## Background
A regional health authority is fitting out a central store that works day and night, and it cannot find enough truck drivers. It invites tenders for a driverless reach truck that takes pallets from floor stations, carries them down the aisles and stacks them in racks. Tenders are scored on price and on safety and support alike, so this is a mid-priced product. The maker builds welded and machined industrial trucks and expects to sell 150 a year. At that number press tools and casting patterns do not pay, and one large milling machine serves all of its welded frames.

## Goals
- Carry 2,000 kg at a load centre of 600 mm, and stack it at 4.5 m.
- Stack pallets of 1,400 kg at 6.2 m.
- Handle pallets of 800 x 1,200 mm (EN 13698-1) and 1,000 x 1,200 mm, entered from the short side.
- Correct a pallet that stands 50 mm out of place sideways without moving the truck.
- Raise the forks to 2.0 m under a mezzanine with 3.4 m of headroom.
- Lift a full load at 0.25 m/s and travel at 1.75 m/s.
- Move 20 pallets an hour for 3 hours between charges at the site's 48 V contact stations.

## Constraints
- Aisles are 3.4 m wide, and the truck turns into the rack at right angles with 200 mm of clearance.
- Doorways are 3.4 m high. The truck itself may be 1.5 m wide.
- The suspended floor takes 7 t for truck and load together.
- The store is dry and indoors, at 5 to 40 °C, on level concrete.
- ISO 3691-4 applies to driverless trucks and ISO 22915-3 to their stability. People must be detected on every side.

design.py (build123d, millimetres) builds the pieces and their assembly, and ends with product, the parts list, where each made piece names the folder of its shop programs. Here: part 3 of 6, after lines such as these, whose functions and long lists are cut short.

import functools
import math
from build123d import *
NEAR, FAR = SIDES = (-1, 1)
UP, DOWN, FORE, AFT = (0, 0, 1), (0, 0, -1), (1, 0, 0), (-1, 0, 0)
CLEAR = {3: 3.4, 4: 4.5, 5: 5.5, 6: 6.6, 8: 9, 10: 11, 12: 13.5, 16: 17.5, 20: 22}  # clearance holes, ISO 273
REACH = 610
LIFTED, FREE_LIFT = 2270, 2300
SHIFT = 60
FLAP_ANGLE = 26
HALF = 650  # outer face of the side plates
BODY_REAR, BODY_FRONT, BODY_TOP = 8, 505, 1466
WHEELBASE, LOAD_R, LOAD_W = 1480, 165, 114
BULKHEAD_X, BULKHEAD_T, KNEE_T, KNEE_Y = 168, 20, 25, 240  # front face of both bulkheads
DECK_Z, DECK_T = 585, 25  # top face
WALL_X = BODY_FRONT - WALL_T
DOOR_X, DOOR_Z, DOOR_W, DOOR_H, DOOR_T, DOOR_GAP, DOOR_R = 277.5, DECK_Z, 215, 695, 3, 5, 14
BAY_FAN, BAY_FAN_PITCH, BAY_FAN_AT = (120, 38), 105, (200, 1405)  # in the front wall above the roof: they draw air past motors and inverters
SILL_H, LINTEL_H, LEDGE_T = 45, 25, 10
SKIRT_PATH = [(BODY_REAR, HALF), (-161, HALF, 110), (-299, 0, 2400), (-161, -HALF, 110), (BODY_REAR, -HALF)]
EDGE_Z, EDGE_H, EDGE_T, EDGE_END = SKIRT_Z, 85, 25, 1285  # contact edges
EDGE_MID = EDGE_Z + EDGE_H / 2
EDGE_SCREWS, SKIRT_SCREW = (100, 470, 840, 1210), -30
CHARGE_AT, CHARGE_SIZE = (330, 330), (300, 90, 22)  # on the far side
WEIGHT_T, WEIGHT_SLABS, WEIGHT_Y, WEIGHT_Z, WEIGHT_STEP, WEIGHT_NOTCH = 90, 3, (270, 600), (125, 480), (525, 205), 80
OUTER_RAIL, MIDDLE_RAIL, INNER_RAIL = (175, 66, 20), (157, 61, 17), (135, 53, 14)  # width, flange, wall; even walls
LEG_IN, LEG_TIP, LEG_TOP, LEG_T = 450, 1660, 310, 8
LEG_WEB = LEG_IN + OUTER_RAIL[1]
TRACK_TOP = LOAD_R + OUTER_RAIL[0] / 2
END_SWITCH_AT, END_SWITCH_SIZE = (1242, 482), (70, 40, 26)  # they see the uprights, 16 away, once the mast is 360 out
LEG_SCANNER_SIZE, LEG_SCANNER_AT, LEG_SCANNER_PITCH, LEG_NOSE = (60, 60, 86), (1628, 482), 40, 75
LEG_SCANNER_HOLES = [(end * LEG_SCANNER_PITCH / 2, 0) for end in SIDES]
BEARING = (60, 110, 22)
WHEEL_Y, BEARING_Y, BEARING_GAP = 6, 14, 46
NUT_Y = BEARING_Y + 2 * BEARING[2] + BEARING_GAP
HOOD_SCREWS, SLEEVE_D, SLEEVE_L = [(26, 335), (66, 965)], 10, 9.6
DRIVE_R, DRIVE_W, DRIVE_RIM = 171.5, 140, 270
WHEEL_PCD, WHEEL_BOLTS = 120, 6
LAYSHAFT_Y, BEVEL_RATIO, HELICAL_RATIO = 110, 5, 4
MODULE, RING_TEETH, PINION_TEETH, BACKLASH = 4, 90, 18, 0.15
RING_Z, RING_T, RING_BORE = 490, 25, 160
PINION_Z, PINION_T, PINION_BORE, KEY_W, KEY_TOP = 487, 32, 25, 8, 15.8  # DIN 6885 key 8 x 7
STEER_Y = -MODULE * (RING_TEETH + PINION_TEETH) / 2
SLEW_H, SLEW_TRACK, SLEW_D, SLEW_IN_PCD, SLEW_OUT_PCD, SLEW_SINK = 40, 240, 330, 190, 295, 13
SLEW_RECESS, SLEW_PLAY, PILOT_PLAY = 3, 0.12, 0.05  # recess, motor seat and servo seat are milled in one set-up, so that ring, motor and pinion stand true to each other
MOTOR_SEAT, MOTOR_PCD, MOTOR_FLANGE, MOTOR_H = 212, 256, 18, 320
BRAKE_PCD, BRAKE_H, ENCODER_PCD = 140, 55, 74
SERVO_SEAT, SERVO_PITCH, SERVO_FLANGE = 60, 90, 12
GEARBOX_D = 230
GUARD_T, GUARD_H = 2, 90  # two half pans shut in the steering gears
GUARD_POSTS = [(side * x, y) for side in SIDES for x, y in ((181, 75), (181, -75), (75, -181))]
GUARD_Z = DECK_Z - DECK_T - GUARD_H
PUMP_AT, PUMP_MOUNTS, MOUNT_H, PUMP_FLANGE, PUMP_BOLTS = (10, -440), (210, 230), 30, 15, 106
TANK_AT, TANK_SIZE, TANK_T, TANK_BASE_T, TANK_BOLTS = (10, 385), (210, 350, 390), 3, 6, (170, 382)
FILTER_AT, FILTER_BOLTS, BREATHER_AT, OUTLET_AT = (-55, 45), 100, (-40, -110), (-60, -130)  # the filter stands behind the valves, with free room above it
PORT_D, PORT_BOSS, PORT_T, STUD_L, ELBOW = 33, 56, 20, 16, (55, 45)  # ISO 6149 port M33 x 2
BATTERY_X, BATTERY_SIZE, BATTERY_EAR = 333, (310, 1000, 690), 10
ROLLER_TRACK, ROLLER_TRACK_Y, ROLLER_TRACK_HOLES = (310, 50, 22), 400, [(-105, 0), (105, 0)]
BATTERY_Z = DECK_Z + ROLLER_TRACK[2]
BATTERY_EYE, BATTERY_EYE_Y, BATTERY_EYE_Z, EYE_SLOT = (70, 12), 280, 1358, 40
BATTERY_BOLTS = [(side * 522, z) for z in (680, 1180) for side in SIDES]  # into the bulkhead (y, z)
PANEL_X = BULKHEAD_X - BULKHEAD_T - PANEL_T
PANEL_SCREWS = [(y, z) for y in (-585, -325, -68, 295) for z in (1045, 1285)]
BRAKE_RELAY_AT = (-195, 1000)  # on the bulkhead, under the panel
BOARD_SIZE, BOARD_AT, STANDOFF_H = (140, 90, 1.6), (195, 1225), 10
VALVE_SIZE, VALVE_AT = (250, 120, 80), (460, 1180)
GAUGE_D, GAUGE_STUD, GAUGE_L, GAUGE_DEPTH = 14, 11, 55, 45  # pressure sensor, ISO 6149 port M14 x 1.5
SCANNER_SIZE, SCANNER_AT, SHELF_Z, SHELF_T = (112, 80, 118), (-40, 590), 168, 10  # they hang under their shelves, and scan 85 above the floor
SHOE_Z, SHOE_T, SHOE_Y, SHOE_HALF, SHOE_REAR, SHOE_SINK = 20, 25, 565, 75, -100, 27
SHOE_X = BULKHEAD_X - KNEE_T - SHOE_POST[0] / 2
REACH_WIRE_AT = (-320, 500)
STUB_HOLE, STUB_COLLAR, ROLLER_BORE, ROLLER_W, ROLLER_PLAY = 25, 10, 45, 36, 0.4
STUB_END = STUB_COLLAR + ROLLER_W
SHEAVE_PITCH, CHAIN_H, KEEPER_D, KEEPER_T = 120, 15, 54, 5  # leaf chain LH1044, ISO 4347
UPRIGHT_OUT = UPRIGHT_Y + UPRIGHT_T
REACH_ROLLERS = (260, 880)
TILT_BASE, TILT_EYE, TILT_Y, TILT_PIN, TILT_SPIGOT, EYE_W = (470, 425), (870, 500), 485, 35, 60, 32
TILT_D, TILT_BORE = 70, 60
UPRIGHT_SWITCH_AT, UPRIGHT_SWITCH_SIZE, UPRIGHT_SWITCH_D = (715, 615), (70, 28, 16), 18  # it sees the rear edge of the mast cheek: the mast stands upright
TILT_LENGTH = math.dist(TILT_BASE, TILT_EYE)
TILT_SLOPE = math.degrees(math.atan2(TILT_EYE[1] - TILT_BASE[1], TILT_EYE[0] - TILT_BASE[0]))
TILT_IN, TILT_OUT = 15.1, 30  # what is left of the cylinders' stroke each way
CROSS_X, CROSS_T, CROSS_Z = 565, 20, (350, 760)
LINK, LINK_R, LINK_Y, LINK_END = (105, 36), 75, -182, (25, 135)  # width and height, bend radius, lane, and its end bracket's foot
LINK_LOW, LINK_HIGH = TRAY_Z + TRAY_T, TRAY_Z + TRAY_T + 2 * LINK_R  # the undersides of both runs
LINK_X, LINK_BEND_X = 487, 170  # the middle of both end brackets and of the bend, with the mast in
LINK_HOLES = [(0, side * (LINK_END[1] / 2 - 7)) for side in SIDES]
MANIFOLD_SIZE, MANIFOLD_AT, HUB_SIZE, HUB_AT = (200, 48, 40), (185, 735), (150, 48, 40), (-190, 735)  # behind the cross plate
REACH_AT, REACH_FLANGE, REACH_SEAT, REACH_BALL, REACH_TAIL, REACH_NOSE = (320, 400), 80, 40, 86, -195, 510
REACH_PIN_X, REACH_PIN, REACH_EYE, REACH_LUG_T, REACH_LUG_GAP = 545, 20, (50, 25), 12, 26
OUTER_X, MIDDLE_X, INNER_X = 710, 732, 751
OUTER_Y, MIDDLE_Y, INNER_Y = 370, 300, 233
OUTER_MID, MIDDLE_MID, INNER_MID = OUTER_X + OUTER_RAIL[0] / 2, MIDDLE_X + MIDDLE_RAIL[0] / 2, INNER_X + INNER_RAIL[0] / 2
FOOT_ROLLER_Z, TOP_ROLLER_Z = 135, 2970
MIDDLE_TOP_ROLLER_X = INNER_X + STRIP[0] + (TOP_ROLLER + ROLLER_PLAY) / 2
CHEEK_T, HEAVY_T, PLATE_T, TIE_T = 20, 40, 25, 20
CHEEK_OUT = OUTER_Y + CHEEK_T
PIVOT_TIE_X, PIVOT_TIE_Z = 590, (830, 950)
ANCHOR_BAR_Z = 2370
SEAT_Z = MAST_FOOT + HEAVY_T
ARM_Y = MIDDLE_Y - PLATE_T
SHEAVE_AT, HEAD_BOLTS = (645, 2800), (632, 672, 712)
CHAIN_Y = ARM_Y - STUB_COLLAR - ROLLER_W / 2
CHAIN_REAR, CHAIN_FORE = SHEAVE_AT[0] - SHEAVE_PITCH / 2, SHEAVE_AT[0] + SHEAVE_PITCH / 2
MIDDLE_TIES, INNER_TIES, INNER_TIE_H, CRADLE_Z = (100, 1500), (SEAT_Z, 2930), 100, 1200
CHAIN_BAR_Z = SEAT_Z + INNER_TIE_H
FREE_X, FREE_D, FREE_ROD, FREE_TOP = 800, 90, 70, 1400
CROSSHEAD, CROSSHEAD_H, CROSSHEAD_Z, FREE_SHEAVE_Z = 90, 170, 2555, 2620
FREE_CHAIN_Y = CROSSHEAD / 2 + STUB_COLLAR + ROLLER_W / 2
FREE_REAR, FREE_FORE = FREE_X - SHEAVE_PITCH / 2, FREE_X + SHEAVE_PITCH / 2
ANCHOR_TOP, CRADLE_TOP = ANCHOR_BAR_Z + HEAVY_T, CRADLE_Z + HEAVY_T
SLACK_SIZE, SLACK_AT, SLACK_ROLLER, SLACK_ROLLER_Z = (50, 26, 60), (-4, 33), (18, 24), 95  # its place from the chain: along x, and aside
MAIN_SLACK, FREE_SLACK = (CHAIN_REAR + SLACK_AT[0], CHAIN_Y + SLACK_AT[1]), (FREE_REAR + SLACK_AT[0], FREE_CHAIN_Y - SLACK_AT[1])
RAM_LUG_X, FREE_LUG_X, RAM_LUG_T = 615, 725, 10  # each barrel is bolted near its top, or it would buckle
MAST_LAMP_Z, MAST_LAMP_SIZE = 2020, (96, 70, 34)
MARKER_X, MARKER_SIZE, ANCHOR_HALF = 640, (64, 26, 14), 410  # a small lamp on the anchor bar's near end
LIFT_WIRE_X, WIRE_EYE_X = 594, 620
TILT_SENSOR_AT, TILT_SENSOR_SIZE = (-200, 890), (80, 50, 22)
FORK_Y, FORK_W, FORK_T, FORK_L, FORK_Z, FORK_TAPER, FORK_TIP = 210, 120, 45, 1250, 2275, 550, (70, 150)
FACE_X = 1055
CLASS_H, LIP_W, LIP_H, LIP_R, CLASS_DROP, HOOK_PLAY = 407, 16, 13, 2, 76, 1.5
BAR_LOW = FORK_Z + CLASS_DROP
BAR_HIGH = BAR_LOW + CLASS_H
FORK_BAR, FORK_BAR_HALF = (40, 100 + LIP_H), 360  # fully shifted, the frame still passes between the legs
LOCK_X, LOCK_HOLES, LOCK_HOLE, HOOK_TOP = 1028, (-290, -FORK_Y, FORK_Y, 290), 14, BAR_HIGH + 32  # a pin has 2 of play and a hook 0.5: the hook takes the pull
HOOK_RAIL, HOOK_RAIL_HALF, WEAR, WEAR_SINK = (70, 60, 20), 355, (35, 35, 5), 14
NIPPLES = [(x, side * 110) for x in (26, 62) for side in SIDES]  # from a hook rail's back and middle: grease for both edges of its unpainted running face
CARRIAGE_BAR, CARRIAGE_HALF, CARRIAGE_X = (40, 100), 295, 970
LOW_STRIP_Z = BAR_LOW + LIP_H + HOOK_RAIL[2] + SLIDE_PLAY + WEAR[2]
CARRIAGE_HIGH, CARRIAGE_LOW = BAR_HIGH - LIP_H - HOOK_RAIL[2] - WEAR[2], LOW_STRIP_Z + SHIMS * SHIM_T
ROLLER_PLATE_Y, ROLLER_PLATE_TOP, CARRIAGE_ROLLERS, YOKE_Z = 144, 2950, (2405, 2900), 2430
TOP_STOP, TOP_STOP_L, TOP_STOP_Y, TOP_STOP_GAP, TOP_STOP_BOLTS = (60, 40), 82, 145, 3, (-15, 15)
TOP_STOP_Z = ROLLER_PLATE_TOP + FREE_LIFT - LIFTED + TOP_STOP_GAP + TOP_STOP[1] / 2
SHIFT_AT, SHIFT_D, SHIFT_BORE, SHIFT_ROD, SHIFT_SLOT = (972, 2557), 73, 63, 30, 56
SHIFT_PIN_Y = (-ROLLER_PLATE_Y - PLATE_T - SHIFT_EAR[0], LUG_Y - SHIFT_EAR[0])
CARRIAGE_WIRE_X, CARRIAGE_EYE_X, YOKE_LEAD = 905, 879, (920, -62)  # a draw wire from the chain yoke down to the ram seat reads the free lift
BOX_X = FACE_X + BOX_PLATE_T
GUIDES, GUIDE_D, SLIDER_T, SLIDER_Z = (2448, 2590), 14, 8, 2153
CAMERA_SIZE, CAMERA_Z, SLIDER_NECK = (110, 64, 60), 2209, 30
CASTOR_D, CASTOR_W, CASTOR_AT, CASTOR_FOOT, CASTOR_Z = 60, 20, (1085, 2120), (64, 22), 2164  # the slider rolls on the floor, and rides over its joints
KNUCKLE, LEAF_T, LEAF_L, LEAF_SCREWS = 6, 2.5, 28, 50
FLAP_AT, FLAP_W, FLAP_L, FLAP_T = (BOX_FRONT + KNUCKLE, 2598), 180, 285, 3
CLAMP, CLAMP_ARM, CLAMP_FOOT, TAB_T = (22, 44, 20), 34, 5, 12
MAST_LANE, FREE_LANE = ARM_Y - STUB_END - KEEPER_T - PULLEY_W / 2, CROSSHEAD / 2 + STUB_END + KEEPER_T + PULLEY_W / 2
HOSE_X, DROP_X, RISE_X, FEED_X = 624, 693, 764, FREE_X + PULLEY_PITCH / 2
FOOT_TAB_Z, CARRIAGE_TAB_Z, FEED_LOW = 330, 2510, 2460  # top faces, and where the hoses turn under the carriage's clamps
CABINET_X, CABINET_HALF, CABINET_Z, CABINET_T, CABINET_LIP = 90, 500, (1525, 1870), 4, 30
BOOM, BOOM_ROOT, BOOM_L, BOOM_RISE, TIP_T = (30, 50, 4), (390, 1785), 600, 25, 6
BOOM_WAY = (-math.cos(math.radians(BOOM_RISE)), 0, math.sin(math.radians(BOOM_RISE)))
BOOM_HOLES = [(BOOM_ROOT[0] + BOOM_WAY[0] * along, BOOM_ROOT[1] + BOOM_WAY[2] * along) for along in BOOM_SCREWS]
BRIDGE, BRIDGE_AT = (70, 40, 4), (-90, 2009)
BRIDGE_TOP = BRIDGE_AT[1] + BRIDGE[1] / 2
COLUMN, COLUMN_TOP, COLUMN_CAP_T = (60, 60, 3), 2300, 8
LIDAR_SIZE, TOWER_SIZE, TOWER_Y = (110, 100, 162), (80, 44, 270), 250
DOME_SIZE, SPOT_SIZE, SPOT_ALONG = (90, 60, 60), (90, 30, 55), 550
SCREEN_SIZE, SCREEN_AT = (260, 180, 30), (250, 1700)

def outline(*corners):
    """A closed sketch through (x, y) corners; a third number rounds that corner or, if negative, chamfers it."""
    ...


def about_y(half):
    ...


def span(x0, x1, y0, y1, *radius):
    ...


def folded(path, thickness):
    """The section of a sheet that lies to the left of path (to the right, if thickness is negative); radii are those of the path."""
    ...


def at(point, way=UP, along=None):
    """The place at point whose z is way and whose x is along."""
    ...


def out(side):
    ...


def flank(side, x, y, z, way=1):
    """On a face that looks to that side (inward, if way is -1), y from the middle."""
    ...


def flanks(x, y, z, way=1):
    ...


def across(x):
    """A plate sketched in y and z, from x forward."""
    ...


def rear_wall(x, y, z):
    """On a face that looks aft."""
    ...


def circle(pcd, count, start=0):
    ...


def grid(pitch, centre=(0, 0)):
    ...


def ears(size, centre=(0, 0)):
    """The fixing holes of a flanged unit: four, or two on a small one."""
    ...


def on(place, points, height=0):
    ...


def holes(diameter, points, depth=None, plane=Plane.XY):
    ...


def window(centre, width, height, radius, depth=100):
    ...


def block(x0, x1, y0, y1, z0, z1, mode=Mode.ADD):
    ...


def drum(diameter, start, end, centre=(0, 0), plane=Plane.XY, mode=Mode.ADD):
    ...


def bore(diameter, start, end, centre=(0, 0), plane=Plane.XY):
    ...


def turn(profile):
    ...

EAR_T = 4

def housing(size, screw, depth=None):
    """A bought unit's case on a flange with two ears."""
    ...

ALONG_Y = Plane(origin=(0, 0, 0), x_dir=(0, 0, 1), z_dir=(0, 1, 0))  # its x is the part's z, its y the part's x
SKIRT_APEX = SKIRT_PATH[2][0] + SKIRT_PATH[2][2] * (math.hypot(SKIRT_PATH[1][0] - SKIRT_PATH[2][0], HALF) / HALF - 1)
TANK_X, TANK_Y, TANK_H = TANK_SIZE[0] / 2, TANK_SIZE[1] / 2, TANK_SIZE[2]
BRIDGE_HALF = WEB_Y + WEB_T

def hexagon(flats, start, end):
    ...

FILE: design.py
def make_fork():
    """It hangs by its upper hook; the lower one keeps it from lifting off."""
    face, back, tip = FACE_X + FORK_T, FACE_X - FORK_BAR[0] + 2, FACE_X + FORK_T + FORK_L
    lip, taper = FACE_X - LIP_W - 0.5, (FORK_W - FORK_TIP[0]) / 2
    plan = outline((back, 0), (tip - FORK_TIP[1], 0), (tip, taper, 20), (tip, FORK_W - taper, 20), (tip - FORK_TIP[1], FORK_W), (back, FORK_W))
    with BuildPart() as fork:
        extrude(outline((FACE_X, FORK_Z, 45), (tip - FORK_TAPER, FORK_Z), (tip, FORK_Z + FORK_T - 12, 4), (tip, FORK_Z + FORK_T, 4), (face, FORK_Z + FORK_T, 20), (face, HOOK_TOP, 20),
                        (back, HOOK_TOP, 4), (back, BAR_HIGH - LIP_H + 1), (lip, BAR_HIGH - LIP_H + 1), (lip, BAR_HIGH, LIP_R), (FACE_X, BAR_HIGH, LIP_R),
                        (FACE_X, BAR_LOW - HOOK_PLAY, LIP_R), (lip, BAR_LOW - HOOK_PLAY, LIP_R), (lip, BAR_LOW + LIP_H - 2), (back, BAR_LOW + LIP_H - 2), (back, BAR_LOW - 26, 6), (FACE_X, BAR_LOW - 26)), FORK_W)
        extrude(Plane.XZ * plan, HOOK_TOP, both=True, mode=Mode.INTERSECT)
        bore(12, BAR_HIGH - LIP_H, HOOK_TOP, (FORK_W / 2, LOCK_X), ALONG_Y)
    return fork.part


def make_grease_nipple():  # DIN 71412 A
    with BuildPart() as nipple:
        turn([(0, -5.5), (4, -5.5, -0.5), (4, 0), (2.4, 4), (2.4, 6.5), (3.25, 7.5), (2, 9.5), (0, 9.5)])
        hexagon(9, 0, 3)
    return nipple.part


def make_castor_fork():  # z = 0 is the face that it is screwed to, and y points up
    axle = (CASTOR_AT[0] - BOX_X - SLIDER_T, CASTOR_AT[1] - CASTOR_Z)
    cheek = outline((0, CASTOR_FOOT[1] / 2), (axle[0] + 10, CASTOR_FOOT[1] / 2, 4), (axle[0] + 10, axle[1] - 10, 8), (0, axle[1] - 10, 8))
    side = Plane((0, 0, 0), x_dir=(0, 0, 1), z_dir=(-1, 0, 0))
    with BuildPart() as fork:
        extrude(outline(*span(-CASTOR_FOOT[0] / 2, CASTOR_FOOT[0] / 2, -CASTOR_FOOT[1] / 2, CASTOR_FOOT[1] / 2, 4)), EAR_T)
        for way in SIDES:
            extrude(side.offset(way * (CASTOR_W / 2 + 2)) * cheek, 1.5, both=True)
        drum(8, -CASTOR_W / 2 - 1, CASTOR_W / 2 + 1, axle, side)
        holes(CLEAR[5], ears(CASTOR_FOOT))
    return fork.part


def make_castor_wheel():
    with BuildPart() as wheel:
        turn([(4.05, -CASTOR_W / 2), (CASTOR_D / 2, -CASTOR_W / 2, 6), (CASTOR_D / 2, CASTOR_W / 2, 6), (4.05, CASTOR_W / 2)])
    return wheel.part


def make_chain_end():  # the energy chain's end bracket, with its strain relief
    (wide, high), (long, foot) = LINK, LINK_END
    with BuildPart() as end:
        extrude(outline(*span(-long / 2, long / 2, -foot / 2, foot / 2, 4)), EAR_T)
        block(-long / 2, long / 2, -wide / 2, wide / 2, 0, high)
        block(-long / 2, long / 2, 6 - wide / 2, wide / 2 - 6, 5, high - 5, Mode.SUBTRACT)
        holes(CLEAR[6], LINK_HOLES)
    return end.part


def make_hose_clamp():  # its rubber insert is left out
    thick, wide, high = CLAMP
    with BuildPart() as clamp:
        extrude(outline(*span(-thick / 2, thick / 2, -wide / 2, wide / 2, 4)), high)
        extrude(outline(*span(0, CLAMP_ARM + 12, -wide / 2, wide / 2, 4)), CLAMP_FOOT)
        window((0, 0), 17, 32, 8)
        holes(CLEAR[8], [(CLAMP_ARM, 0)])
    return clamp.part


# ---------------------------------------------------------------- bought: drive unit and power pack

# The pinion runs between two 6008 bearings of its own. The motor's shaft only turns it, by a crowned spline with play, which is drawn as a flat
GEAR_Z, SOCKET_Z, SHAFT_D, SHAFT_FLAT = (405, 435), (470, 520), 28, 11
INPUT_BEARING = (40, 68, 15)
INPUT_SEATS = (GEAR_Z[0] - 2 - INPUT_BEARING[2], GEAR_Z[1] + 2)
PINION_R = LAYSHAFT_Y / (HELICAL_RATIO + 1)
SLEW_Z = RING_Z + RING_T


def make_gearbox():
    with BuildPart() as case:
        drum(GEARBOX_D, 385, RING_Z)
        drum(200, 385, 455, (0, LAYSHAFT_Y))
        drum(100, 372, 385)
        drum(RING_BORE - PILOT_PLAY, RING_Z, SLEW_Z + 15)  # it centres in the slewing ring
        extrude(Plane.XY.offset(DRIVE_R) * outline(*span(-80, 80, 78, 165, 20)), 385 - DRIVE_R)
        drum(220, 78, 165, (DRIVE_R, 0), ALONG_Y)
        drum(120, 41, 78, (DRIVE_R, 0), ALONG_Y)
        bore(60.1, 41, 130, (DRIVE_R, 0), ALONG_Y)
        bore(176, 129.8, 148.2, (DRIVE_R, 0), ALONG_Y)
        bore(40.1, 224, 445, (0, LAYSHAFT_Y))
        bore(2 * (LAYSHAFT_Y - PINION_R) + 4, GEAR_Z[0] - 0.2, GEAR_Z[1] + 0.2, (0, LAYSHAFT_Y))
        bore(INPUT_BEARING[1] - 8, INPUT_SEATS[0] - 4, INPUT_SEATS[1] + INPUT_BEARING[2] + 4)
        for z in INPUT_SEATS:
            bore(INPUT_BEARING[1], z, z + INPUT_BEARING[2])
        bore(INPUT_BEARING[0] + 2, INPUT_SEATS[1], SLEW_Z + 15)
        holes(10, circle(SLEW_IN_PCD, 8, 22.5), 28, Plane.XY.offset(RING_Z))
    return case.part


def make_gearbox_input():
    with BuildPart() as pinion:
        drum(INPUT_BEARING[0], INPUT_SEATS[0], SOCKET_Z[1])
        drum(2 * PINION_R, INPUT_SEATS[0] + INPUT_BEARING[2], INPUT_SEATS[1])
        bore(SHAFT_D + 0.2, *SOCKET_Z)
        block(SHAFT_FLAT + 0.02, SHAFT_D / 2 + 1, -10, 10, *SOCKET_Z)
    return pinion.part


def make_layshaft():
    with BuildPart() as shaft:
        drum(40, 225, 444)
        drum(2 * (LAYSHAFT_Y - PINION_R) - 0.6, *GEAR_Z)
    return shaft.part


def make_wheel_flange():  # along z, with the bevel wheel at its far end
    with BuildPart() as shaft:
        turn([(0, -10), (39.9, -10, -1), (39.9, 10), (80, 10), (80, 40), (30, 40), (30, 130.3), (85, 130.3), (85, 148), (0, 148)])
        holes(16, circle(WHEEL_PCD, WHEEL_BOLTS), 15, Plane.XY.offset(25))
    return shaft.part


def make_drive_rim():
    rim, half = DRIVE_RIM / 2, DRIVE_W / 2
    with BuildPart() as wheel:
        turn([(40, -10), (rim - 15, -10, 10), (rim - 15, -half), (rim, -half), (rim, half), (rim - 15, half), (rim - 15, 10, 10), (40, 10)])
        holes(CLEAR[16], circle(WHEEL_PCD, WHEEL_BOLTS))
    return wheel.part


def make_slew_inner():
    track = SLEW_TRACK / 2
    with BuildPart() as ring:
        turn([(RING_BORE / 2, 0), (track, 0), (track, 14), (track + 8, 22), (track, 30), (track, SLEW_H), (RING_BORE / 2, SLEW_H)])
        holes(CLEAR[10], circle(SLEW_IN_PCD, 8, 22.5))
    return ring.part


def make_slew_outer():
    track, rim, top = SLEW_TRACK / 2 + 0.1, (SLEW_D - SLEW_PLAY) / 2, SLEW_H + SLEW_RECESS
    with BuildPart() as ring:
        turn([(track, 0), (rim, 0), (rim, top, -0.5), (track, top), (track, 25), (track + 8, 17), (track, 9)])
        holes(CLEAR[12], circle(SLEW_OUT_PCD, 8, 22.5))
        holes(20, circle(SLEW_OUT_PCD, 8, 22.5), SLEW_SINK)
    return ring.part


def vent_ribs(diameter, start, end):
    """The slots round a motor's end shield."""
    with Locations((0, 0, (start + end) / 2)):
        with PolarLocations(diameter / 2, 16):
            Box(16, 14, end - start, mode=Mode.SUBTRACT)


def make_traction_motor():
    with BuildPart() as motor:
        drum(280, 0, MOTOR_FLANGE)
        drum(MOTOR_SEAT - PILOT_PLAY, -5, 0)
        drum(210, 0, MOTOR_H)
        vent_ribs(210, MOTOR_H - 65, MOTOR_H - 15)
        block(-45, 45, 95, 135, MOTOR_H - 130, MOTOR_H - 70)  # terminal block
        bore(121, 59.8, 260.2)
        bore(SHAFT_D + 0.1, -5, MOTOR_H)
        holes(CLEAR[12], circle(MOTOR_PCD, 4, 45))
        holes(8, circle(BRAKE_PCD, 3), 20, Plane.XY.offset(MOTOR_H))
    return motor.part


def make_traction_rotor():
    with BuildPart() as rotor:
        drum(SHAFT_D, SOCKET_Z[0] + 5 - DECK_Z, MOTOR_H + BRAKE_H - 5)
        drum(10, 0, MOTOR_H + BRAKE_H + 25)
        drum(120, 60, 260)
        block(SHAFT_FLAT, SHAFT_D, -SHAFT_D, SHAFT_D, -DECK_Z, SOCKET_Z[1] + 2 - DECK_Z, Mode.SUBTRACT)
    return rotor.part


def make_brake():
    with BuildPart() as brake:
        turn([(SHAFT_D / 2 + 0.5, 0), (82, 0), (82, 8), (60, 8), (60, 18), (82, 18), (82, BRAKE_H, -2), (SHAFT_D / 2 + 0.5, BRAKE_H)])
        for point in circle(BRAKE_PCD, 3):
            drum(16, 8, 18, point)
        holes(CLEAR[8], circle(BRAKE_PCD, 3))
        holes(4, circle(ENCODER_PCD, 2), 12, Plane.XY.offset(BRAKE_H))
    return brake.part


def make_motor_encoder():
    with BuildPart() as encoder:
        drum(86, 0, EAR_T)
        drum(58, 0, 40)
        bore(10.1, 0, 30)
        holes(CLEAR[4], circle(ENCODER_PCD, 2))
    return encoder.part


def make_steering_servo():
    with BuildPart() as servo:
        extrude(outline(*span(-55, 55, -55, 55, 10)), SERVO_FLANGE)
        drum(SERVO_SEAT - PILOT_PLAY, -40, 0)
        drum(100, 0, 130)
        extrude(Plane.XY.offset(130) * outline(*span(-40, 40, -40, 40, -10)), 150)
        drum(70, 280, 315)
        bore(35.1, -40, 40)
        bore(60.2, 39.8, 60.2)
        holes(CLEAR[8], grid((SERVO_PITCH, SERVO_PITCH)))
    return servo.part


def make_steering_shaft():  # z = 0 is the pinion's underside
    deck = DECK_Z - PINION_Z
    with BuildPart() as shaft:
        turn([(0, 1), (PINION_BORE / 2 - 0.01, 1, -0.5), (PINION_BORE / 2 - 0.01, PINION_T), (17.5, PINION_T), (17.5, deck + 40), (30, deck + 40), (30, deck + 60), (0, deck + 60)])
        block(0, KEY_TOP - 0.3, 0.02 - KEY_W / 2, KEY_W / 2 - 0.02, 4, PINION_T - 3)
        bore(10, 1, 26)
    return shaft.part


def make_pump_motor():
    with BuildPart() as motor:
        extrude(outline(*span(-125, 125, -135, 135, 20)), PUMP_FLANGE)
        drum(220, 0, 380)
        vent_ribs(220, 310, 365)
        block(-45, 45, 100, 135, 240, 300)  # terminal block
        bore(82.6, 0, 8)  # SAE A pilot
        holes(CLEAR[8], grid(PUMP_MOUNTS))
        holes(10, circle(PUMP_BOLTS, 2), 24)
    return motor.part


def make_gear_pump():  # hangs from z = 0; its splined shaft, which enters the motor's, is left out
    with BuildPart() as pump:
        with BuildSketch():
            SlotOverall(134, 90)
        extrude(amount=-12)
        drum(82.5, 0, 6)
        extrude(outline(*span(-42, 42, -50, 50, 15)), -125)
        drum(32, -75, 75, (-95, 0), ALONG_Y)
        holes(CLEAR[10], circle(PUMP_BOLTS, 2))
    return pump.part


def make_rubber_mount():
    with BuildPart() as mount:
        drum(40, 0, MOUNT_H)
        drum(8, -20, 0)
        bore(8, MOUNT_H - 14, MOUNT_H)
    return mount.part


def make_return_filter():
    with BuildPart() as head:
        with BuildSketch():
            SlotOverall(FILTER_BOLTS + 20, 84)
        extrude(amount=8)
        drum(80, 0, 60)
        drum(70, -180, 0)
        drum(28, 0, 55, (32, 0), ALONG_Y)
        holes(CLEAR[6], circle(FILTER_BOLTS, 2))
    return head.part


def make_breather():
    with BuildPart() as cap:
        turn([(0, -STUD_L), (PORT_D / 2, -STUD_L), (PORT_D / 2, 0), (22, 0), (22, 20), (30, 20), (30, 50, 6), (0, 50)])
    return cap.part


def make_tank_outlet():
    stem, drop = ELBOW
    with BuildPart() as fitting:
        drum(PORT_D, -STUD_L, 0)
        hexagon(41, 0, 12)
        drum(34, 12, drop + 17)
        hexagon(24, drop + 17, drop + 26)  # drain plug
        drum(26, 0, stem, (0, drop), Plane.YZ)
        bore(23, -STUD_L, drop + 12)
        bore(21, 0, stem, (0, drop), Plane.YZ)
    return fitting.part


GAUGE_PORT = at((VALVE_SIZE[0] / 2 - 16, 0, GAUGE_DEPTH), FORE)  # on the lift line


def make_valve_block():  # lift, lower, and both ways of reach, tilt and shift
    with BuildPart() as valves:
        housing(VALVE_SIZE, 8)
        for point in [(x, y) for x in (-78, -26, 26, 78) for y in (-28, 28)]:
            drum(37, VALVE_SIZE[2], VALVE_SIZE[2] + 60, point)
        bore(GAUGE_D, -GAUGE_STUD - 4, 0, plane=Plane(GAUGE_PORT))
    return valves.part


def make_pressure_sensor():
    with BuildPart() as sensor:
        drum(GAUGE_D, -GAUGE_STUD, 0)
        hexagon(22, 0, 10)
        drum(20, 10, GAUGE_L)
    return sensor.part


def make_battery():
    depth, length, height = BATTERY_SIZE
    with BuildPart() as battery:
        extrude(outline(*span(-depth / 2, depth / 2, -length / 2, length / 2, 10)), height)
        back = Plane.YZ.offset(-depth / 2 - BATTERY_EAR)
        for y, z in BATTERY_BOLTS[1::2]:
            extrude(back * outline(*span(-y - 18, y + 18, z - BATTERY_Z - 25, z - BATTERY_Z + 25, 6)), BATTERY_EAR)
        holes(CLEAR[12], [(y, z - BATTERY_Z) for y, z in BATTERY_BOLTS], 2 * BATTERY_EAR, back.offset(BATTERY_EAR))
        (wide, thick), eye = BATTERY_EYE, BATTERY_EYE_Z - BATTERY_Z
        for side in SIDES:
            extrude(Plane.XZ.offset(side * BATTERY_EYE_Y) * outline(*about_y([(wide / 2, height), (wide / 2, eye + 30, 30)])), thick / 2, both=True)
        holes(26, [(0, eye)], length, Plane.XZ)
        block(-40, 40, -length / 2 - 35, -length / 2, 280, 380)  # DIN 320 A socket
        block(-40, 40, length / 2, length / 2 + 35, 130, 210)  # charge socket
    return battery.part


def make_roller_track():  # its rollers are drawn as part of it
    long, wide, high = ROLLER_TRACK
    with BuildPart() as track:
        block(-long / 2, long / 2, -wide / 2, wide / 2, 0, high - 4)
        block(-long / 2, long / 2, 4 - wide / 2, wide / 2 - 4, EAR_T, high, Mode.SUBTRACT)
        for k in range(-2, 3):
            drum(16, 4 - wide / 2, wide / 2 - 4, (high - 8, 68 * k), ALONG_Y)
        holes(CLEAR[8], ROLLER_TRACK_HOLES)
    return track.part


# ---------------------------------------------------------------- bought: cylinders, each along z

def make_barrel(outside, inside, rod, length, base, gland):
    with BuildPart() as barrel:
        drum(outside, 0, length)
        bore(inside + 0.1, base, length - gland)
        bore(rod + 0.1, base, length)
    return barrel.part


RAM_BASE, RAM_PISTON = 35, 30


def make_lift_barrel(outside, rod, length, stroke, lug_z, lug_reach):
    """Single acting; its base is tapped M16, and a lug stands out aft."""
    with BuildPart() as barrel:
        add(make_barrel(outside, rod + 4, rod, length, RAM_BASE, length - RAM_BASE - RAM_PISTON - stroke))
        drum(outside + 3, length - 60, length)
        bore(rod + 0.1, length - 60, length)
        bore(16, 0, 28)
        extrude(Plane.XY.offset(lug_z) * outline((-lug_reach - 15, -15, 10), (3 - outside / 2, -15), (3 - outside / 2, 15), (-lug_reach - 15, 15, 10)), RAM_LUG_T)
        holes(CLEAR[12], [(-lug_reach, 0)])
    return barrel.part


def make_plunger(rod, length):
    with BuildPart() as plunger:
        drum(rod, 0, length)
        drum(rod + 4, 0, RAM_PISTON)
        bore(16, length - 36, length)
    return plunger.part


PISTON = 30


REACH_BASE = 20


def make_reach_barrel():
    length, ball = REACH_NOSE - REACH_TAIL, BULKHEAD_X + REACH_SEAT / 2 - REACH_TAIL
    with BuildPart() as barrel:
        with Locations((0, 0, ball)):
            Sphere(REACH_BALL / 2)
        drum(2 * REACH_BALL, ball + 2 - REACH_SEAT / 2, ball - 2 + REACH_SEAT / 2, mode=Mode.INTERSECT)
        bore(60, 0, length)
        add(make_barrel(63, 50, 32, length, REACH_BASE, length - REACH_BASE - PISTON - REACH))
    return barrel.part


def make_reach_seat():
    with BuildPart() as seat:
        extrude(outline(*span(-54, 54, -54, 54, 12)), REACH_SEAT)
        with Locations((0, 0, REACH_SEAT / 2)):
            Sphere(REACH_BALL / 2 + 0.05, mode=Mode.SUBTRACT)
        holes(CLEAR[12], grid((REACH_FLANGE, REACH_FLANGE)))
    return seat.part


def spherical_eye(z):
    """Round a pin along y; its ball is drawn as part of it."""
    eye, wide = REACH_EYE
    drum(eye, 2.5 - wide / 2, wide / 2 - 2.5, (z, 0), ALONG_Y)
    drum(28, -wide / 2, wide / 2, (z, 0), ALONG_Y)
    holes(REACH_PIN, [(z, 0)], plane=ALONG_Y)


def make_reach_rod():  # from the middle of its eye
    tail, neck = REACH_TAIL + REACH_BASE - REACH_PIN_X, -REACH_EYE[0] / 2 - 4
    with BuildPart() as rod:
        drum(32, tail, neck)
        drum(50, tail, tail + PISTON)
        drum(20, neck, 0)
        spherical_eye(0)
    return rod.part


REACH_GRIP = 2 * REACH_LUG_T + REACH_LUG_GAP


def make_shoulder_screw():  # ISO 7379
    with BuildPart() as screw:
        turn([(0, -REACH_GRIP - 22), (8, -REACH_GRIP - 22, -1.5), (8, -REACH_GRIP), (REACH_PIN / 2 - 0.03, -REACH_GRIP, -0.5), (REACH_PIN / 2 - 0.03, 0), (15, 0), (15, 14, -1), (0, 14)])
        with BuildSketch(Plane.XY.offset(14)):
            RegularPolygon(5, 6, major_radius=False)
        extrude(amount=-8, mode=Mode.SUBTRACT)
    return screw.part


TILT_NOSE, TILT_PISTON, TILT_PORTS, TILT_PIPE = 330, 215, (70, 110), 57

def make_tilt_barrel():  # from the middle of its eye
    with BuildPart() as barrel:
        drum(TILT_D, 45, TILT_NOSE)
        drum(10, TILT_PORTS[1], TILT_NOSE - 10, (TILT_PIPE, 0))  # a pipe under it feeds the rod side
        for z in (TILT_PORTS[1], TILT_NOSE - 10):
            drum(15, 0, TILT_PIPE + 8, (0, z), Plane.YZ)
        block(-22, 22, -EYE_W / 2, EYE_W / 2, 0, 45)
        drum(66, -EYE_W / 2, EYE_W / 2, plane=ALONG_Y)
        holes(TILT_PIN, [(0, 0)], plane=ALONG_Y)
        bore(TILT_BORE + 0.1, TILT_PISTON - TILT_IN, TILT_PISTON + PISTON + TILT_OUT)
        bore(32.1, TILT_PISTON, TILT_NOSE)
    return barrel.part


def make_tilt_rod():
    with BuildPart() as rod:
        drum(32, TILT_PISTON, TILT_LENGTH - 25)
        drum(TILT_BORE, TILT_PISTON, TILT_PISTON + PISTON)
        drum(66, -EYE_W / 2, EYE_W / 2, (TILT_LENGTH, 0), ALONG_Y)
        holes(TILT_PIN, [(TILT_LENGTH, 0)], plane=ALONG_Y)
    return rod.part


SHIFT_BARREL, SHIFT_PISTON, SHIFT_LENGTH, SHIFT_PORTS = (64, 279), 144, SHIFT_PIN_Y[1] - SHIFT_PIN_Y[0], (94, 224)


def make_shift_barrel():  # from the middle of its eye
    with BuildPart() as barrel:
        drum(SHIFT_D, *SHIFT_BARREL)
        block(-18, 18, -9, 9, 0, SHIFT_BARREL[0])
        spherical_eye(0)
        bore(SHIFT_BORE + 0.1, SHIFT_PISTON - SHIFT, SHIFT_PISTON + PISTON + SHIFT)
        bore(SHIFT_ROD + 0.1, SHIFT_PISTON, SHIFT_BARREL[1])
    return barrel.part


def make_shift_rod():
    neck = SHIFT_LENGTH - REACH_EYE[0] / 2 - 4
    with BuildPart() as rod:
        drum(SHIFT_ROD, SHIFT_PISTON, neck)
        drum(SHIFT_BORE, SHIFT_PISTON, SHIFT_PISTON + PISTON)
        block(-12, 12, -9, 9, neck, SHIFT_LENGTH)
        spherical_eye(SHIFT_LENGTH)
    return rod.part


# ---------------------------------------------------------------- bought: electrics and fittings

def make_unit(size, studs=0, screw=5):
    """A controller or sensor in a plain case, with a row of terminals along its lower edge."""
    with BuildPart() as unit:
        housing(size, screw)
        for k in range(studs):
            drum(12, size[2], size[2] + 14, ((k + 0.5 - studs / 2) * (size[0] - 40) / studs, 16 - size[1] / 2))
    return unit.part


def make_scanner():
    with BuildPart() as scanner:
        housing(SCANNER_SIZE, 5, 62)
        turn([(0, 62), (30, 62), (38, SCANNER_SIZE[2] - 14), (40, SCANNER_SIZE[2] - 14), (40, SCANNER_SIZE[2], 4), (0, SCANNER_SIZE[2])])
    return scanner.part


def make_leg_scanner():
    wide, _, high = LEG_SCANNER_SIZE
    with BuildPart() as scanner:
        extrude(outline(*span(-wide / 2, wide / 2, -wide / 2, wide / 2, 6)), 48)
        turn([(0, 48), (28, 48), (24, high, 4), (0, high)])
        for point in LEG_SCANNER_HOLES:
            bore(5, 0, 14, point)
    return scanner.part


def make_upright_switch():
    with BuildPart() as switch:
        housing(UPRIGHT_SWITCH_SIZE, 4)
        drum(UPRIGHT_SWITCH_D, CHEEK_OUT + 5 - UPRIGHT_OUT, 0)
    return switch.part


def make_slack_switch():  # its lever is drawn as the taut chain holds it, toward +y
    (d, wide), high = SLACK_ROLLER, SLACK_SIZE[2]
    reach = SLACK_AT[1] - (CHAIN_H + d) / 2
    with BuildPart() as switch:
        housing(SLACK_SIZE, 4)
        drum(16, -8, 8, (0, high + 5), Plane.YZ)
        extrude(Plane.YZ * outline((-5, high + 5), (5, high + 5), (reach + 5, SLACK_ROLLER_Z), (reach - 5, SLACK_ROLLER_Z)), 2, both=True)
        drum(d, -wide / 2, wide / 2, (reach, SLACK_ROLLER_Z), Plane.YZ)
    return switch.part


def make_antenna():
    with BuildPart() as antenna:
        panel_stem()
        turn([(0, 0), (40, 0), (40, 10), (30, 35, 12), (0, 35)])
    return antenna.part


def make_lidar():
    with BuildPart() as lidar:
        housing(LIDAR_SIZE, 5, 62)
        turn([(0, 62), (39, 62), (39, 105), (30, 110), (30, LIDAR_SIZE[2] - 12), (42, LIDAR_SIZE[2] - 12), (42, LIDAR_SIZE[2], 3), (0, LIDAR_SIZE[2])])
    return lidar.part


def make_signal_tower():
    with BuildPart() as tower:
        housing(TOWER_SIZE, 4, 12)
        drum(20, 0, 110)
        for k in range(4):
            drum(44, 110 + 40 * k, 148 + 40 * k)
        drum(40, 110, TOWER_SIZE[2] - 2)
    return tower.part


def make_dome():
    with BuildPart() as dome:
        housing(DOME_SIZE, 5, 30)
        with Locations((0, 0, 32)):
            Sphere(27)
    return dome.part


def make_spot():
    with BuildPart() as spot:
        housing(SPOT_SIZE, 4, 12)
        drum(54, -29, 29, (0, 36), Plane.YZ)
    return spot.part


def make_camera():
    with BuildPart() as camera:
        housing(CAMERA_SIZE, 5)
        holes(22, [(-18, 0), (18, 0)], 2, Plane.XY.offset(CAMERA_SIZE[2]))
    return camera.part


def make_screen():  # its case stands through the door
    with BuildPart() as screen:
        housing(SCREEN_SIZE, 4, 10)
        extrude(outline(*span(22 - SCREEN_SIZE[0] / 2, SCREEN_SIZE[0] / 2 - 22, 12 - SCREEN_SIZE[1] / 2, SCREEN_SIZE[1] / 2 - 12, 4)), -SCREEN_SIZE[2])
    return screen.part


def make_charge_contacts():
    with BuildPart() as pad:
        housing(CHARGE_SIZE, 6)
        for y in (-34, 8):
            block(-110, 110, y, y + 26, CHARGE_SIZE[2], CHARGE_SIZE[2] + 3)
    return pad.part


def panel_stem():
    drum(22, -35, 0)


def make_beacon():
    with BuildPart() as lamp:
        panel_stem()
        turn([(0, 0), (44, 0), (44, 10), (41, 10), (39, 32, 14), (0, 36)])
    return lamp.part


def make_keypad():
    with BuildPart() as pad:
        panel_stem()
        extrude(outline(*span(-47, 47, -47, 47, 5)), 6)
        drum(14, 6, 10, (0, 24))
        drum(20, 6, 12, (0, -16))
    return pad.part


def make_stop_button():
    with BuildPart() as button:
        panel_stem()
        turn([(0, 0), (14, 0), (14, 16), (20, 16), (20, 30, 6), (0, 32)])
    return button.part


def make_service_socket():
    with BuildPart() as socket:
        panel_stem()
        turn([(0, 0), (15, 0), (15, 4), (13, 4), (13, 12, 2), (0, 12)])
    return socket.part


def make_side_edge():
    with BuildPart() as edge:
        extrude(Plane.YZ.offset(BODY_REAR + 3) * outline((-EDGE_H / 2, 0), (EDGE_H / 2, 0), (EDGE_H / 2, EDGE_T, 12), (-EDGE_H / 2, EDGE_T, 12)), EDGE_END - BODY_REAR - 3)
        holes(CLEAR[6], [(x, 0) for x in EDGE_SCREWS])
        holes(14, [(x, 0) for x in EDGE_SCREWS], EDGE_T - EAR_T, Plane.XY.offset(EDGE_T))
    return edge.part


REAR_EDGE_SEATS = [*flanks(SKIRT_SCREW, HALF, EDGE_MID), at((SKIRT_APEX, 0, EDGE_MID), AFT)]


def make_rear_edge():
    with BuildPart() as edge:
        extrude(Plane.XY.offset(EDGE_Z) * folded(SKIRT_PATH, -EDGE_T), EDGE_H)
        for seat in REAR_EDGE_SEATS:
            bore(CLEAR[6], -2, EDGE_T, plane=Plane(seat))
            bore(14, EAR_T, EDGE_T + 2, plane=Plane(seat))
    return edge.part


def make_fan(size, pitch):
    wide, deep = size
    with BuildPart() as fan:
        extrude(outline(*span(-wide / 2, wide / 2, -wide / 2, wide / 2, 6)), deep)
        holes(wide - 6, [(0, 0)])
        for diameter in range(wide - 20, 44, -18):  # finger guard
            drum(diameter, 0, 2)
            bore(diameter - 4, 0, 2)
        for bar in ((wide - 4, 3), (3, wide - 4)):
            Box(*bar, 2, align=(Align.CENTER, Align.CENTER, Align.MIN))
        drum(36, 0, deep)
        with Locations((0, 0, deep / 2 + 0.5)):
            with PolarLocations(wide / 4 + 5, 7):
                Box(wide / 2 - 20, 2, deep - 5, rotation=(35, 0, 0))
        holes(4, grid((pitch, pitch)))
    return fan.part


def make_grommet(hole, wall):
    with BuildPart() as grommet:
        turn([(hole / 2 - 3, -2), (hole / 2 + 2, -2, -1), (hole / 2 + 2, 0), (hole / 2, 0), (hole / 2, wall), (hole / 2 + 2, wall), (hole / 2 + 2, wall + 2, -1), (hole / 2 - 3, wall + 2)])
    return grommet.part


def make_edging(size, wall):
    """Rubber edging round a window."""
    width, height, radius = size
    ring = lambda grow: outline(*span(-width / 2 - grow, width / 2 + grow, -height / 2 - grow, height / 2 + grow, radius + grow))
    with BuildPart() as edging:
        extrude(ring(0), wall)
        for z in (-2, wall):
            extrude(Plane.XY.offset(z) * ring(2), 2)
        extrude(ring(-3), 2 * wall, both=True, mode=Mode.SUBTRACT)
    return edging.part


def make_tube_plug():
    width, height, wall = BOOM
    with BuildPart() as plug:
        extrude(outline(*span(-width / 2, width / 2, -height / 2, height / 2, 2 * wall)), -4)
        extrude(outline(*span(wall - width / 2, width / 2 - wall, wall - height / 2, height / 2 - wall, wall)), 12)
    return plug.part


def make_magnet():
    with BuildPart() as magnet:
        turn([(0, 0), (5, 0, -0.15), (5, 3, -0.15), (0, 3)])
    return magnet.part


def make_spacer_post(d, flats, height):  # male and female
    with BuildPart() as post:
        hexagon(flats, 0, height)
        drum(d, -2 * d, 0)
        bore(d, height - 2 * d - 1, height)
    return post.part


def make_stud_unit(length, head, height):
    """A lock pin or proximity switch: an M12 body under a collar."""
    with BuildPart() as unit:
        drum(12, -length, 0)
        drum(head, 0, height)
    return unit.part


def make_lock_pin():
    with BuildPart() as pin:
        add(make_stud_unit(HOOK_TOP - BAR_HIGH + LIP_H - 2, 20, 8))
        drum(10, BAR_HIGH - LIP_H - HOOK_TOP - 9, 24)
        drum(22, 18, 30)
    return pin.part


def make_hinge_leaf(moving):
    """Along z, about the knuckle; the fixed leaf rises from it on the -x side, the moving one hangs on the +x side."""
    way, half = (1 if moving else -1), LEAF_SCREWS / 2 + 12
    with BuildPart() as leaf:
        x0, x1 = sorted((way * KNUCKLE, way * (KNUCKLE - LEAF_T)))
        y0, y1 = sorted((-way * KNUCKLE, -way * LEAF_L))
        block(x0, x1, y0, y1, -half, half)
        for z0, z1 in [(-14.8, 14.8)] if moving else [(-half, -15), (15, half)]:
            drum(2 * KNUCKLE - 1, z0, z1)
            block(x0, x1, *sorted((0, -way * KNUCKLE)), z0, z1)
        if moving:
            holes(5.1, [(0, 0)])
        else:
            drum(5, -half, half)
        holes(CLEAR[4], [(10 - LEAF_L if moving else LEAF_L - 14, i * LEAF_SCREWS / 2) for i in SIDES], plane=Plane.YZ)
    return leaf.part


# ---------------------------------------------------------------- where things sit

def wheel_seats(y):
    return flanks(WHEELBASE, LEG_WEB + y, LOAD_R)


BEARING_SEATS = [flank(side, WHEELBASE, LEG_WEB + y, LOAD_R) for side in SIDES for y in (BEARING_Y, NUT_Y - BEARING[2])]
DOORS = flanks(DOOR_X, HALF - DOOR_T, DOOR_Z)
LEDGES = flanks(DOOR_X, HALF - DOOR_T - LEDGE_T, DOOR_Z)
SIDE_EDGES = [at((0, side * HALF, EDGE_MID), out(side)) for side in SIDES]
SLEEVES = [flank(side, x, HALF + SLEEVE_L, z, -1) for side in SIDES for x, z in HOOD_SCREWS]
CHARGE_SEAT = flank(FAR, CHARGE_AT[0], HALF, CHARGE_AT[1])
SCANNERS = [at((SCANNER_AT[0], side * SCANNER_AT[1], SHELF_Z), DOWN) for side in SIDES]
SHOES = [Pos(SHOE_X, side * SHOE_Y, SHOE_Z) for side in SIDES]
NOSE_LEVELS = [LOAD_R + way * (OUTER_RAIL[0] - OUTER_RAIL[2]) / 2 for way in SIDES]
LEG_SCANNERS = [at((LEG_SCANNER_AT[0], side * LEG_SCANNER_AT[1], TRACK_TOP - OUTER_RAIL[2]), DOWN) for side in SIDES]
WEIGHT_X = BULKHEAD_X - KNEE_T - WEIGHT_SLABS * WEIGHT_T  # the counterweight's rear face
WEIGHTS = [place for k in reversed(range(WEIGHT_SLABS)) for x in [WEIGHT_X + k * WEIGHT_T] for place in (rear_wall(x + WEIGHT_T, 0, 0), across(x))]
BAY_FANS = [rear_wall(WALL_X, side * BAY_FAN_AT[0], BAY_FAN_AT[1]) for side in SIDES]
CHAIN_ENDS = [Pos(LINK_X, LINK_Y, z) for z in (LINK_LOW, LINK_HIGH)]
REACH_PIN_AT = Pos(REACH_PIN_X, *REACH_AT)
UPRIGHT_SWITCH = flank(NEAR, UPRIGHT_SWITCH_AT[0], UPRIGHT_OUT, UPRIGHT_SWITCH_AT[1])
MARKER = flank(NEAR, MARKER_X, ANCHOR_HALF, ANCHOR_BAR_Z + HEAVY_T / 2)
END_SWITCHES = [Pos(END_SWITCH_AT[0], side * END_SWITCH_AT[1], LEG_TOP) for side in SIDES]
WIRES = [at((BULKHEAD_X, *REACH_WIRE_AT), FORE), at((LIFT_WIRE_X, 0, ANCHOR_TOP), UP, out(FAR)), at((CARRIAGE_WIRE_X, 0, YOKE_Z), DOWN, out(FAR))]
DRIVE_AXLE = at((0, 0, DRIVE_R), out(FAR))
MOTOR, SERVO = Pos(0, 0, DECK_Z), Pos(0, STEER_Y, DECK_Z)
BRAKE = MOTOR * Pos(0, 0, MOTOR_H)
PINION = Pos(0, STEER_Y, PINION_Z) * Rot(0, 0, 180 / PINION_TEETH)
PUMP = Pos(*PUMP_AT, DECK_Z + MOUNT_H)
TANK = Pos(*TANK_AT, DECK_Z)
TANK_LID = TANK * Pos(0, 0, TANK_BASE_T + TANK_H)
TANK_BOSSES = [TANK * at((*OUTLET_AT, 0), DOWN), TANK_LID * Pos(*BREATHER_AT, TANK_BASE_T)]
FILTER = TANK_LID * Pos(*FILTER_AT, TANK_BASE_T) * Rot(0, 0, -90)
VALVES = rear_wall(BULKHEAD_X - BULKHEAD_T, *VALVE_AT)
BRAKE_RELAY = rear_wall(BULKHEAD_X - BULKHEAD_T, *BRAKE_RELAY_AT)
BOARD = rear_wall(PANEL_X - STANDOFF_H, *BOARD_AT)

# Roller stubs 1-4 reach carriage, 5-6 outer top, 7-8 middle top, 9-10 middle foot, 11-12 inner foot, 13-16 fork carriage
STUBS = [*[flank(side, x, UPRIGHT_OUT, LOAD_R) for side in SIDES for x in REACH_ROLLERS],
         *flanks(OUTER_MID, OUTER_Y - OUTER_RAIL[2], TOP_ROLLER_Z, -1),
         *flanks(MIDDLE_TOP_ROLLER_X, MIDDLE_Y - MIDDLE_RAIL[2], TOP_ROLLER_Z, -1),
         *flanks(OUTER_MID, MIDDLE_Y, FOOT_ROLLER_Z),
         *flanks(MIDDLE_MID, INNER_Y, FOOT_ROLLER_Z),
         *[flank(side, INNER_MID, ROLLER_PLATE_Y + PLATE_T, z) for side in SIDES for z in CARRIAGE_ROLLERS]]
ROLLER_SEATS = [stub * Pos(0, 0, STUB_COLLAR) for stub in STUBS]
SHEAVE_STUBS = [*flanks(SHEAVE_AT[0], ARM_Y, SHEAVE_AT[1], -1), *flanks(FREE_X, CROSSHEAD / 2, FREE_SHEAVE_Z)]
KEEPERS = [stub * Pos(0, 0, STUB_END) for stub in SHEAVE_STUBS]
PULLEYS = [keeper * Pos(0, 0, KEEPER_T) for keeper in KEEPERS]
CHAIN_GUARDS = [at(stub.position, (side * way, 0, 0), out(side * way)) for stub, (way, side) in zip(SHEAVE_STUBS, [(way, side) for way in (-1, 1) for side in SIDES])]
MANIFOLD, HUB = rear_wall(CROSS_X, *MANIFOLD_AT), rear_wall(CROSS_X, *HUB_AT)
# Chain anchors 1-2 outer mast, 3-4 inner foot, 5-6 cradle, 7-8 fork carriage: top face of the plate, and its thickness
ANCHORS = [((x, side * y, z + t), t) for x, y, z, t in ((CHAIN_REAR, CHAIN_Y, ANCHOR_BAR_Z, HEAVY_T), (CHAIN_FORE, CHAIN_Y, CHAIN_BAR_Z, PLATE_T),
                                                        (FREE_REAR, FREE_CHAIN_Y, CRADLE_Z, HEAVY_T), (FREE_FORE, FREE_CHAIN_Y, YOKE_Z, PLATE_T)) for side in SIDES]
# Slack-chain switches 1-2 anchor bar, 3-4 cradle
SLACK_SWITCHES = [at((x, side * y, z), UP, (side * way, 0, 0)) for (x, y), z, way in ((MAIN_SLACK, ANCHOR_TOP, -1), (FREE_SLACK, CRADLE_TOP, 1)) for side in SIDES]
# Hose clamps 1-2 anchor bar, 3-4 inner foot, 5-6 cradle, 7-8 fork carriage
CLAMPS = [at((x, side * y, z), UP, foot) for x, y, z, foot in ((HOSE_X, MAST_LANE, ANCHOR_TOP, AFT), (DROP_X, MAST_LANE, FOOT_TAB_Z, FORE),
                                                              (RISE_X, FREE_LANE, CRADLE_TOP, AFT), (FEED_X, FREE_LANE, CARRIAGE_TAB_Z, FORE)) for side in SIDES]
TABS = [CLAMPS[k] * (Rot(180, 0, 0) if turned else Pos(0, 0, -TAB_T)) for k, turned in ((2, False), (3, True), (6, True), (7, False))]
TILT_WAY = (math.cos(math.radians(TILT_SLOPE)), 0, math.sin(math.radians(TILT_SLOPE)))
TILT_CYLINDERS = [at((TILT_BASE[0], side * TILT_Y, TILT_BASE[1]), TILT_WAY, (TILT_WAY[2], 0, -TILT_WAY[0])) for side in SIDES]
TILT_PINS = [(side, x, z) for side in SIDES for x, z in (TILT_BASE, TILT_EYE)]  # 1 and 3 reach carriage, 2 and 4 mast
MAST_LAMPS = flanks(OUTER_MID, OUTER_Y, MAST_LAMP_Z)
TILT_SENSOR = rear_wall(PIVOT_TIE_X, *TILT_SENSOR_AT)
TOP_STOPS = [at((INNER_X, side * TOP_STOP_Y, TOP_STOP_Z), FORE) for side in SIDES]
FREE_RAM_Z = SEAT_Z + RAM_BASE + LIFTED / 2
HOOK_X = FACE_X - FORK_BAR[0] - HOOK_RAIL[0]
BAR_MID = CARRIAGE_X + CARRIAGE_BAR[0] / 2
STRIP_SEATS = ((CARRIAGE_HIGH, 1), (LOW_STRIP_Z, -1))
HOOK_RAILS = [at((HOOK_X, -way * HOOK_RAIL_HALF, z - way * LIP_H), out(way)) for z, way in ((BAR_HIGH, 1), (BAR_LOW, -1))]
NIPPLE_SEATS = [rail * at((x, 0, HOOK_RAIL_HALF + y), out(NEAR)) for rail in HOOK_RAILS for x, y in NIPPLES]
SHIFT_CYLINDER = at((SHIFT_AT[0], SHIFT_PIN_Y[0], SHIFT_AT[1]), out(FAR), UP)
SHIFT_PINS = [at((SHIFT_AT[0], y, SHIFT_AT[1]), FORE) for y in SHIFT_PIN_Y]  # 1 fork carriage, 2 shift frame
SHIFT_EARS = [pin * Pos(0, 0, z) for pin in SHIFT_PINS for z in (-REACH_GRIP / 2, REACH_LUG_GAP / 2)]
CAMERA = at((BOX_X + SLIDER_T, 0, CAMERA_Z), FORE)
CASTOR = at((BOX_X + SLIDER_T, 0, CASTOR_Z), FORE)
HINGE = at((FLAP_AT[0], 0, FLAP_AT[1]), out(NEAR))
FLAP = HINGE * Rot(0, 0, FLAP_ANGLE) * at((KNUCKLE, 0, 0), FORE, DOWN)
FLAP_HOLES = [(i * LEAF_SCREWS / 2, 10 - LEAF_L) for i in SIDES]
BOOMS = [at((BOOM_ROOT[0], side * (BRIDGE_HALF + BOOM[0] / 2), BOOM_ROOT[1]), BOOM_WAY, out(NEAR)) for side in SIDES]
BOOM_SLEEVES = [flank(side, x, BRIDGE_HALF, z) for side in SIDES for x, z in BOOM_HOLES]
DOMES = [boom * Pos(0, 0, BOOM_L + TIP_T) for boom in BOOMS]
SPOTS = [boom * at((0, -BOOM[1] / 2, SPOT_ALONG), out(NEAR), UP) for boom in BOOMS]
LIDAR = Pos(BRIDGE_AT[0], 0, COLUMN_TOP + COLUMN_CAP_T)
TOWER = at((BRIDGE_AT[0], TOWER_Y, BRIDGE_TOP), UP, out(FAR))
SCREEN = rear_wall(-CABINET_X - CABINET_T, *SCREEN_AT)
CABINET_WALL = CABINET_X - CABINET_T


def ear_seats(size, *places):
    return [seat for place in places for seat in on(place, ears(size), EAR_T)]


# name: standard, thread, length, and where each head bears. All go in with medium threadlocker, except those of doors, hood and board.
SCREWS = {
    "Slew bolt": ("ISO4762", 12, 50, [at((x, y, DECK_Z - DECK_T - SLEW_H + SLEW_SINK), DOWN) for x, y in circle(SLEW_OUT_PCD, 8, 22.5)]),
    "Gearbox bolt": ("ISO4762", 10, 85, on(Pos(0, 0, SLEW_Z), circle(SLEW_IN_PCD, 8, 22.5), SLEW_H)),
    "Wheel bolt": ("ISO4762", 16, 45, [DRIVE_AXLE * at((x, y, -10), DOWN) for x, y in circle(WHEEL_PCD, WHEEL_BOLTS)]),
    "Motor bolt": ("ISO4762", 12, 35, on(MOTOR, circle(MOTOR_PCD, 4, 45), MOTOR_FLANGE)),
    "Brake screw": ("ISO4762", 8, 70, on(BRAKE, circle(BRAKE_PCD, 3), BRAKE_H)),
    "Encoder screw": ("ISO4762", 4, 12, on(BRAKE, circle(ENCODER_PCD, 2), BRAKE_H + EAR_T)),
    "Servo screw": ("ISO4762", 8, 30, on(SERVO, grid((SERVO_PITCH, SERVO_PITCH)), SERVO_FLANGE)),
    "Pinion screw": ("ISO4762", 10, 25, [at((0, STEER_Y, PINION_Z - 3), DOWN)]),
    "Guard screw": ("ISO4762", 5, 10, [at((x, y, GUARD_Z - GUARD_T), DOWN) for x, y in GUARD_POSTS]),
    "Pump screw": ("ISO4762", 10, 30, [PUMP * at((x, y, -12), DOWN) for x, y in circle(PUMP_BOLTS, 2)]),
    "Mount screw": ("ISO4762", 8, 25, on(PUMP, grid(PUMP_MOUNTS), PUMP_FLANGE)),
    "Tank screw": ("ISO4762", 10, 25, on(TANK, grid(TANK_BOLTS), TANK_BASE_T)),
    "Filter screw": ("ISO4762", 6, 14, on(FILTER, circle(FILTER_BOLTS, 2), 8)),
    "Valve screw": ("ISO4762", 8, 20, ear_seats(VALVE_SIZE, VALVES)),
    "Panel screw": ("ISO4762", 8, 25, [rear_wall(PANEL_X, y, z) for y, z in PANEL_SCREWS]),
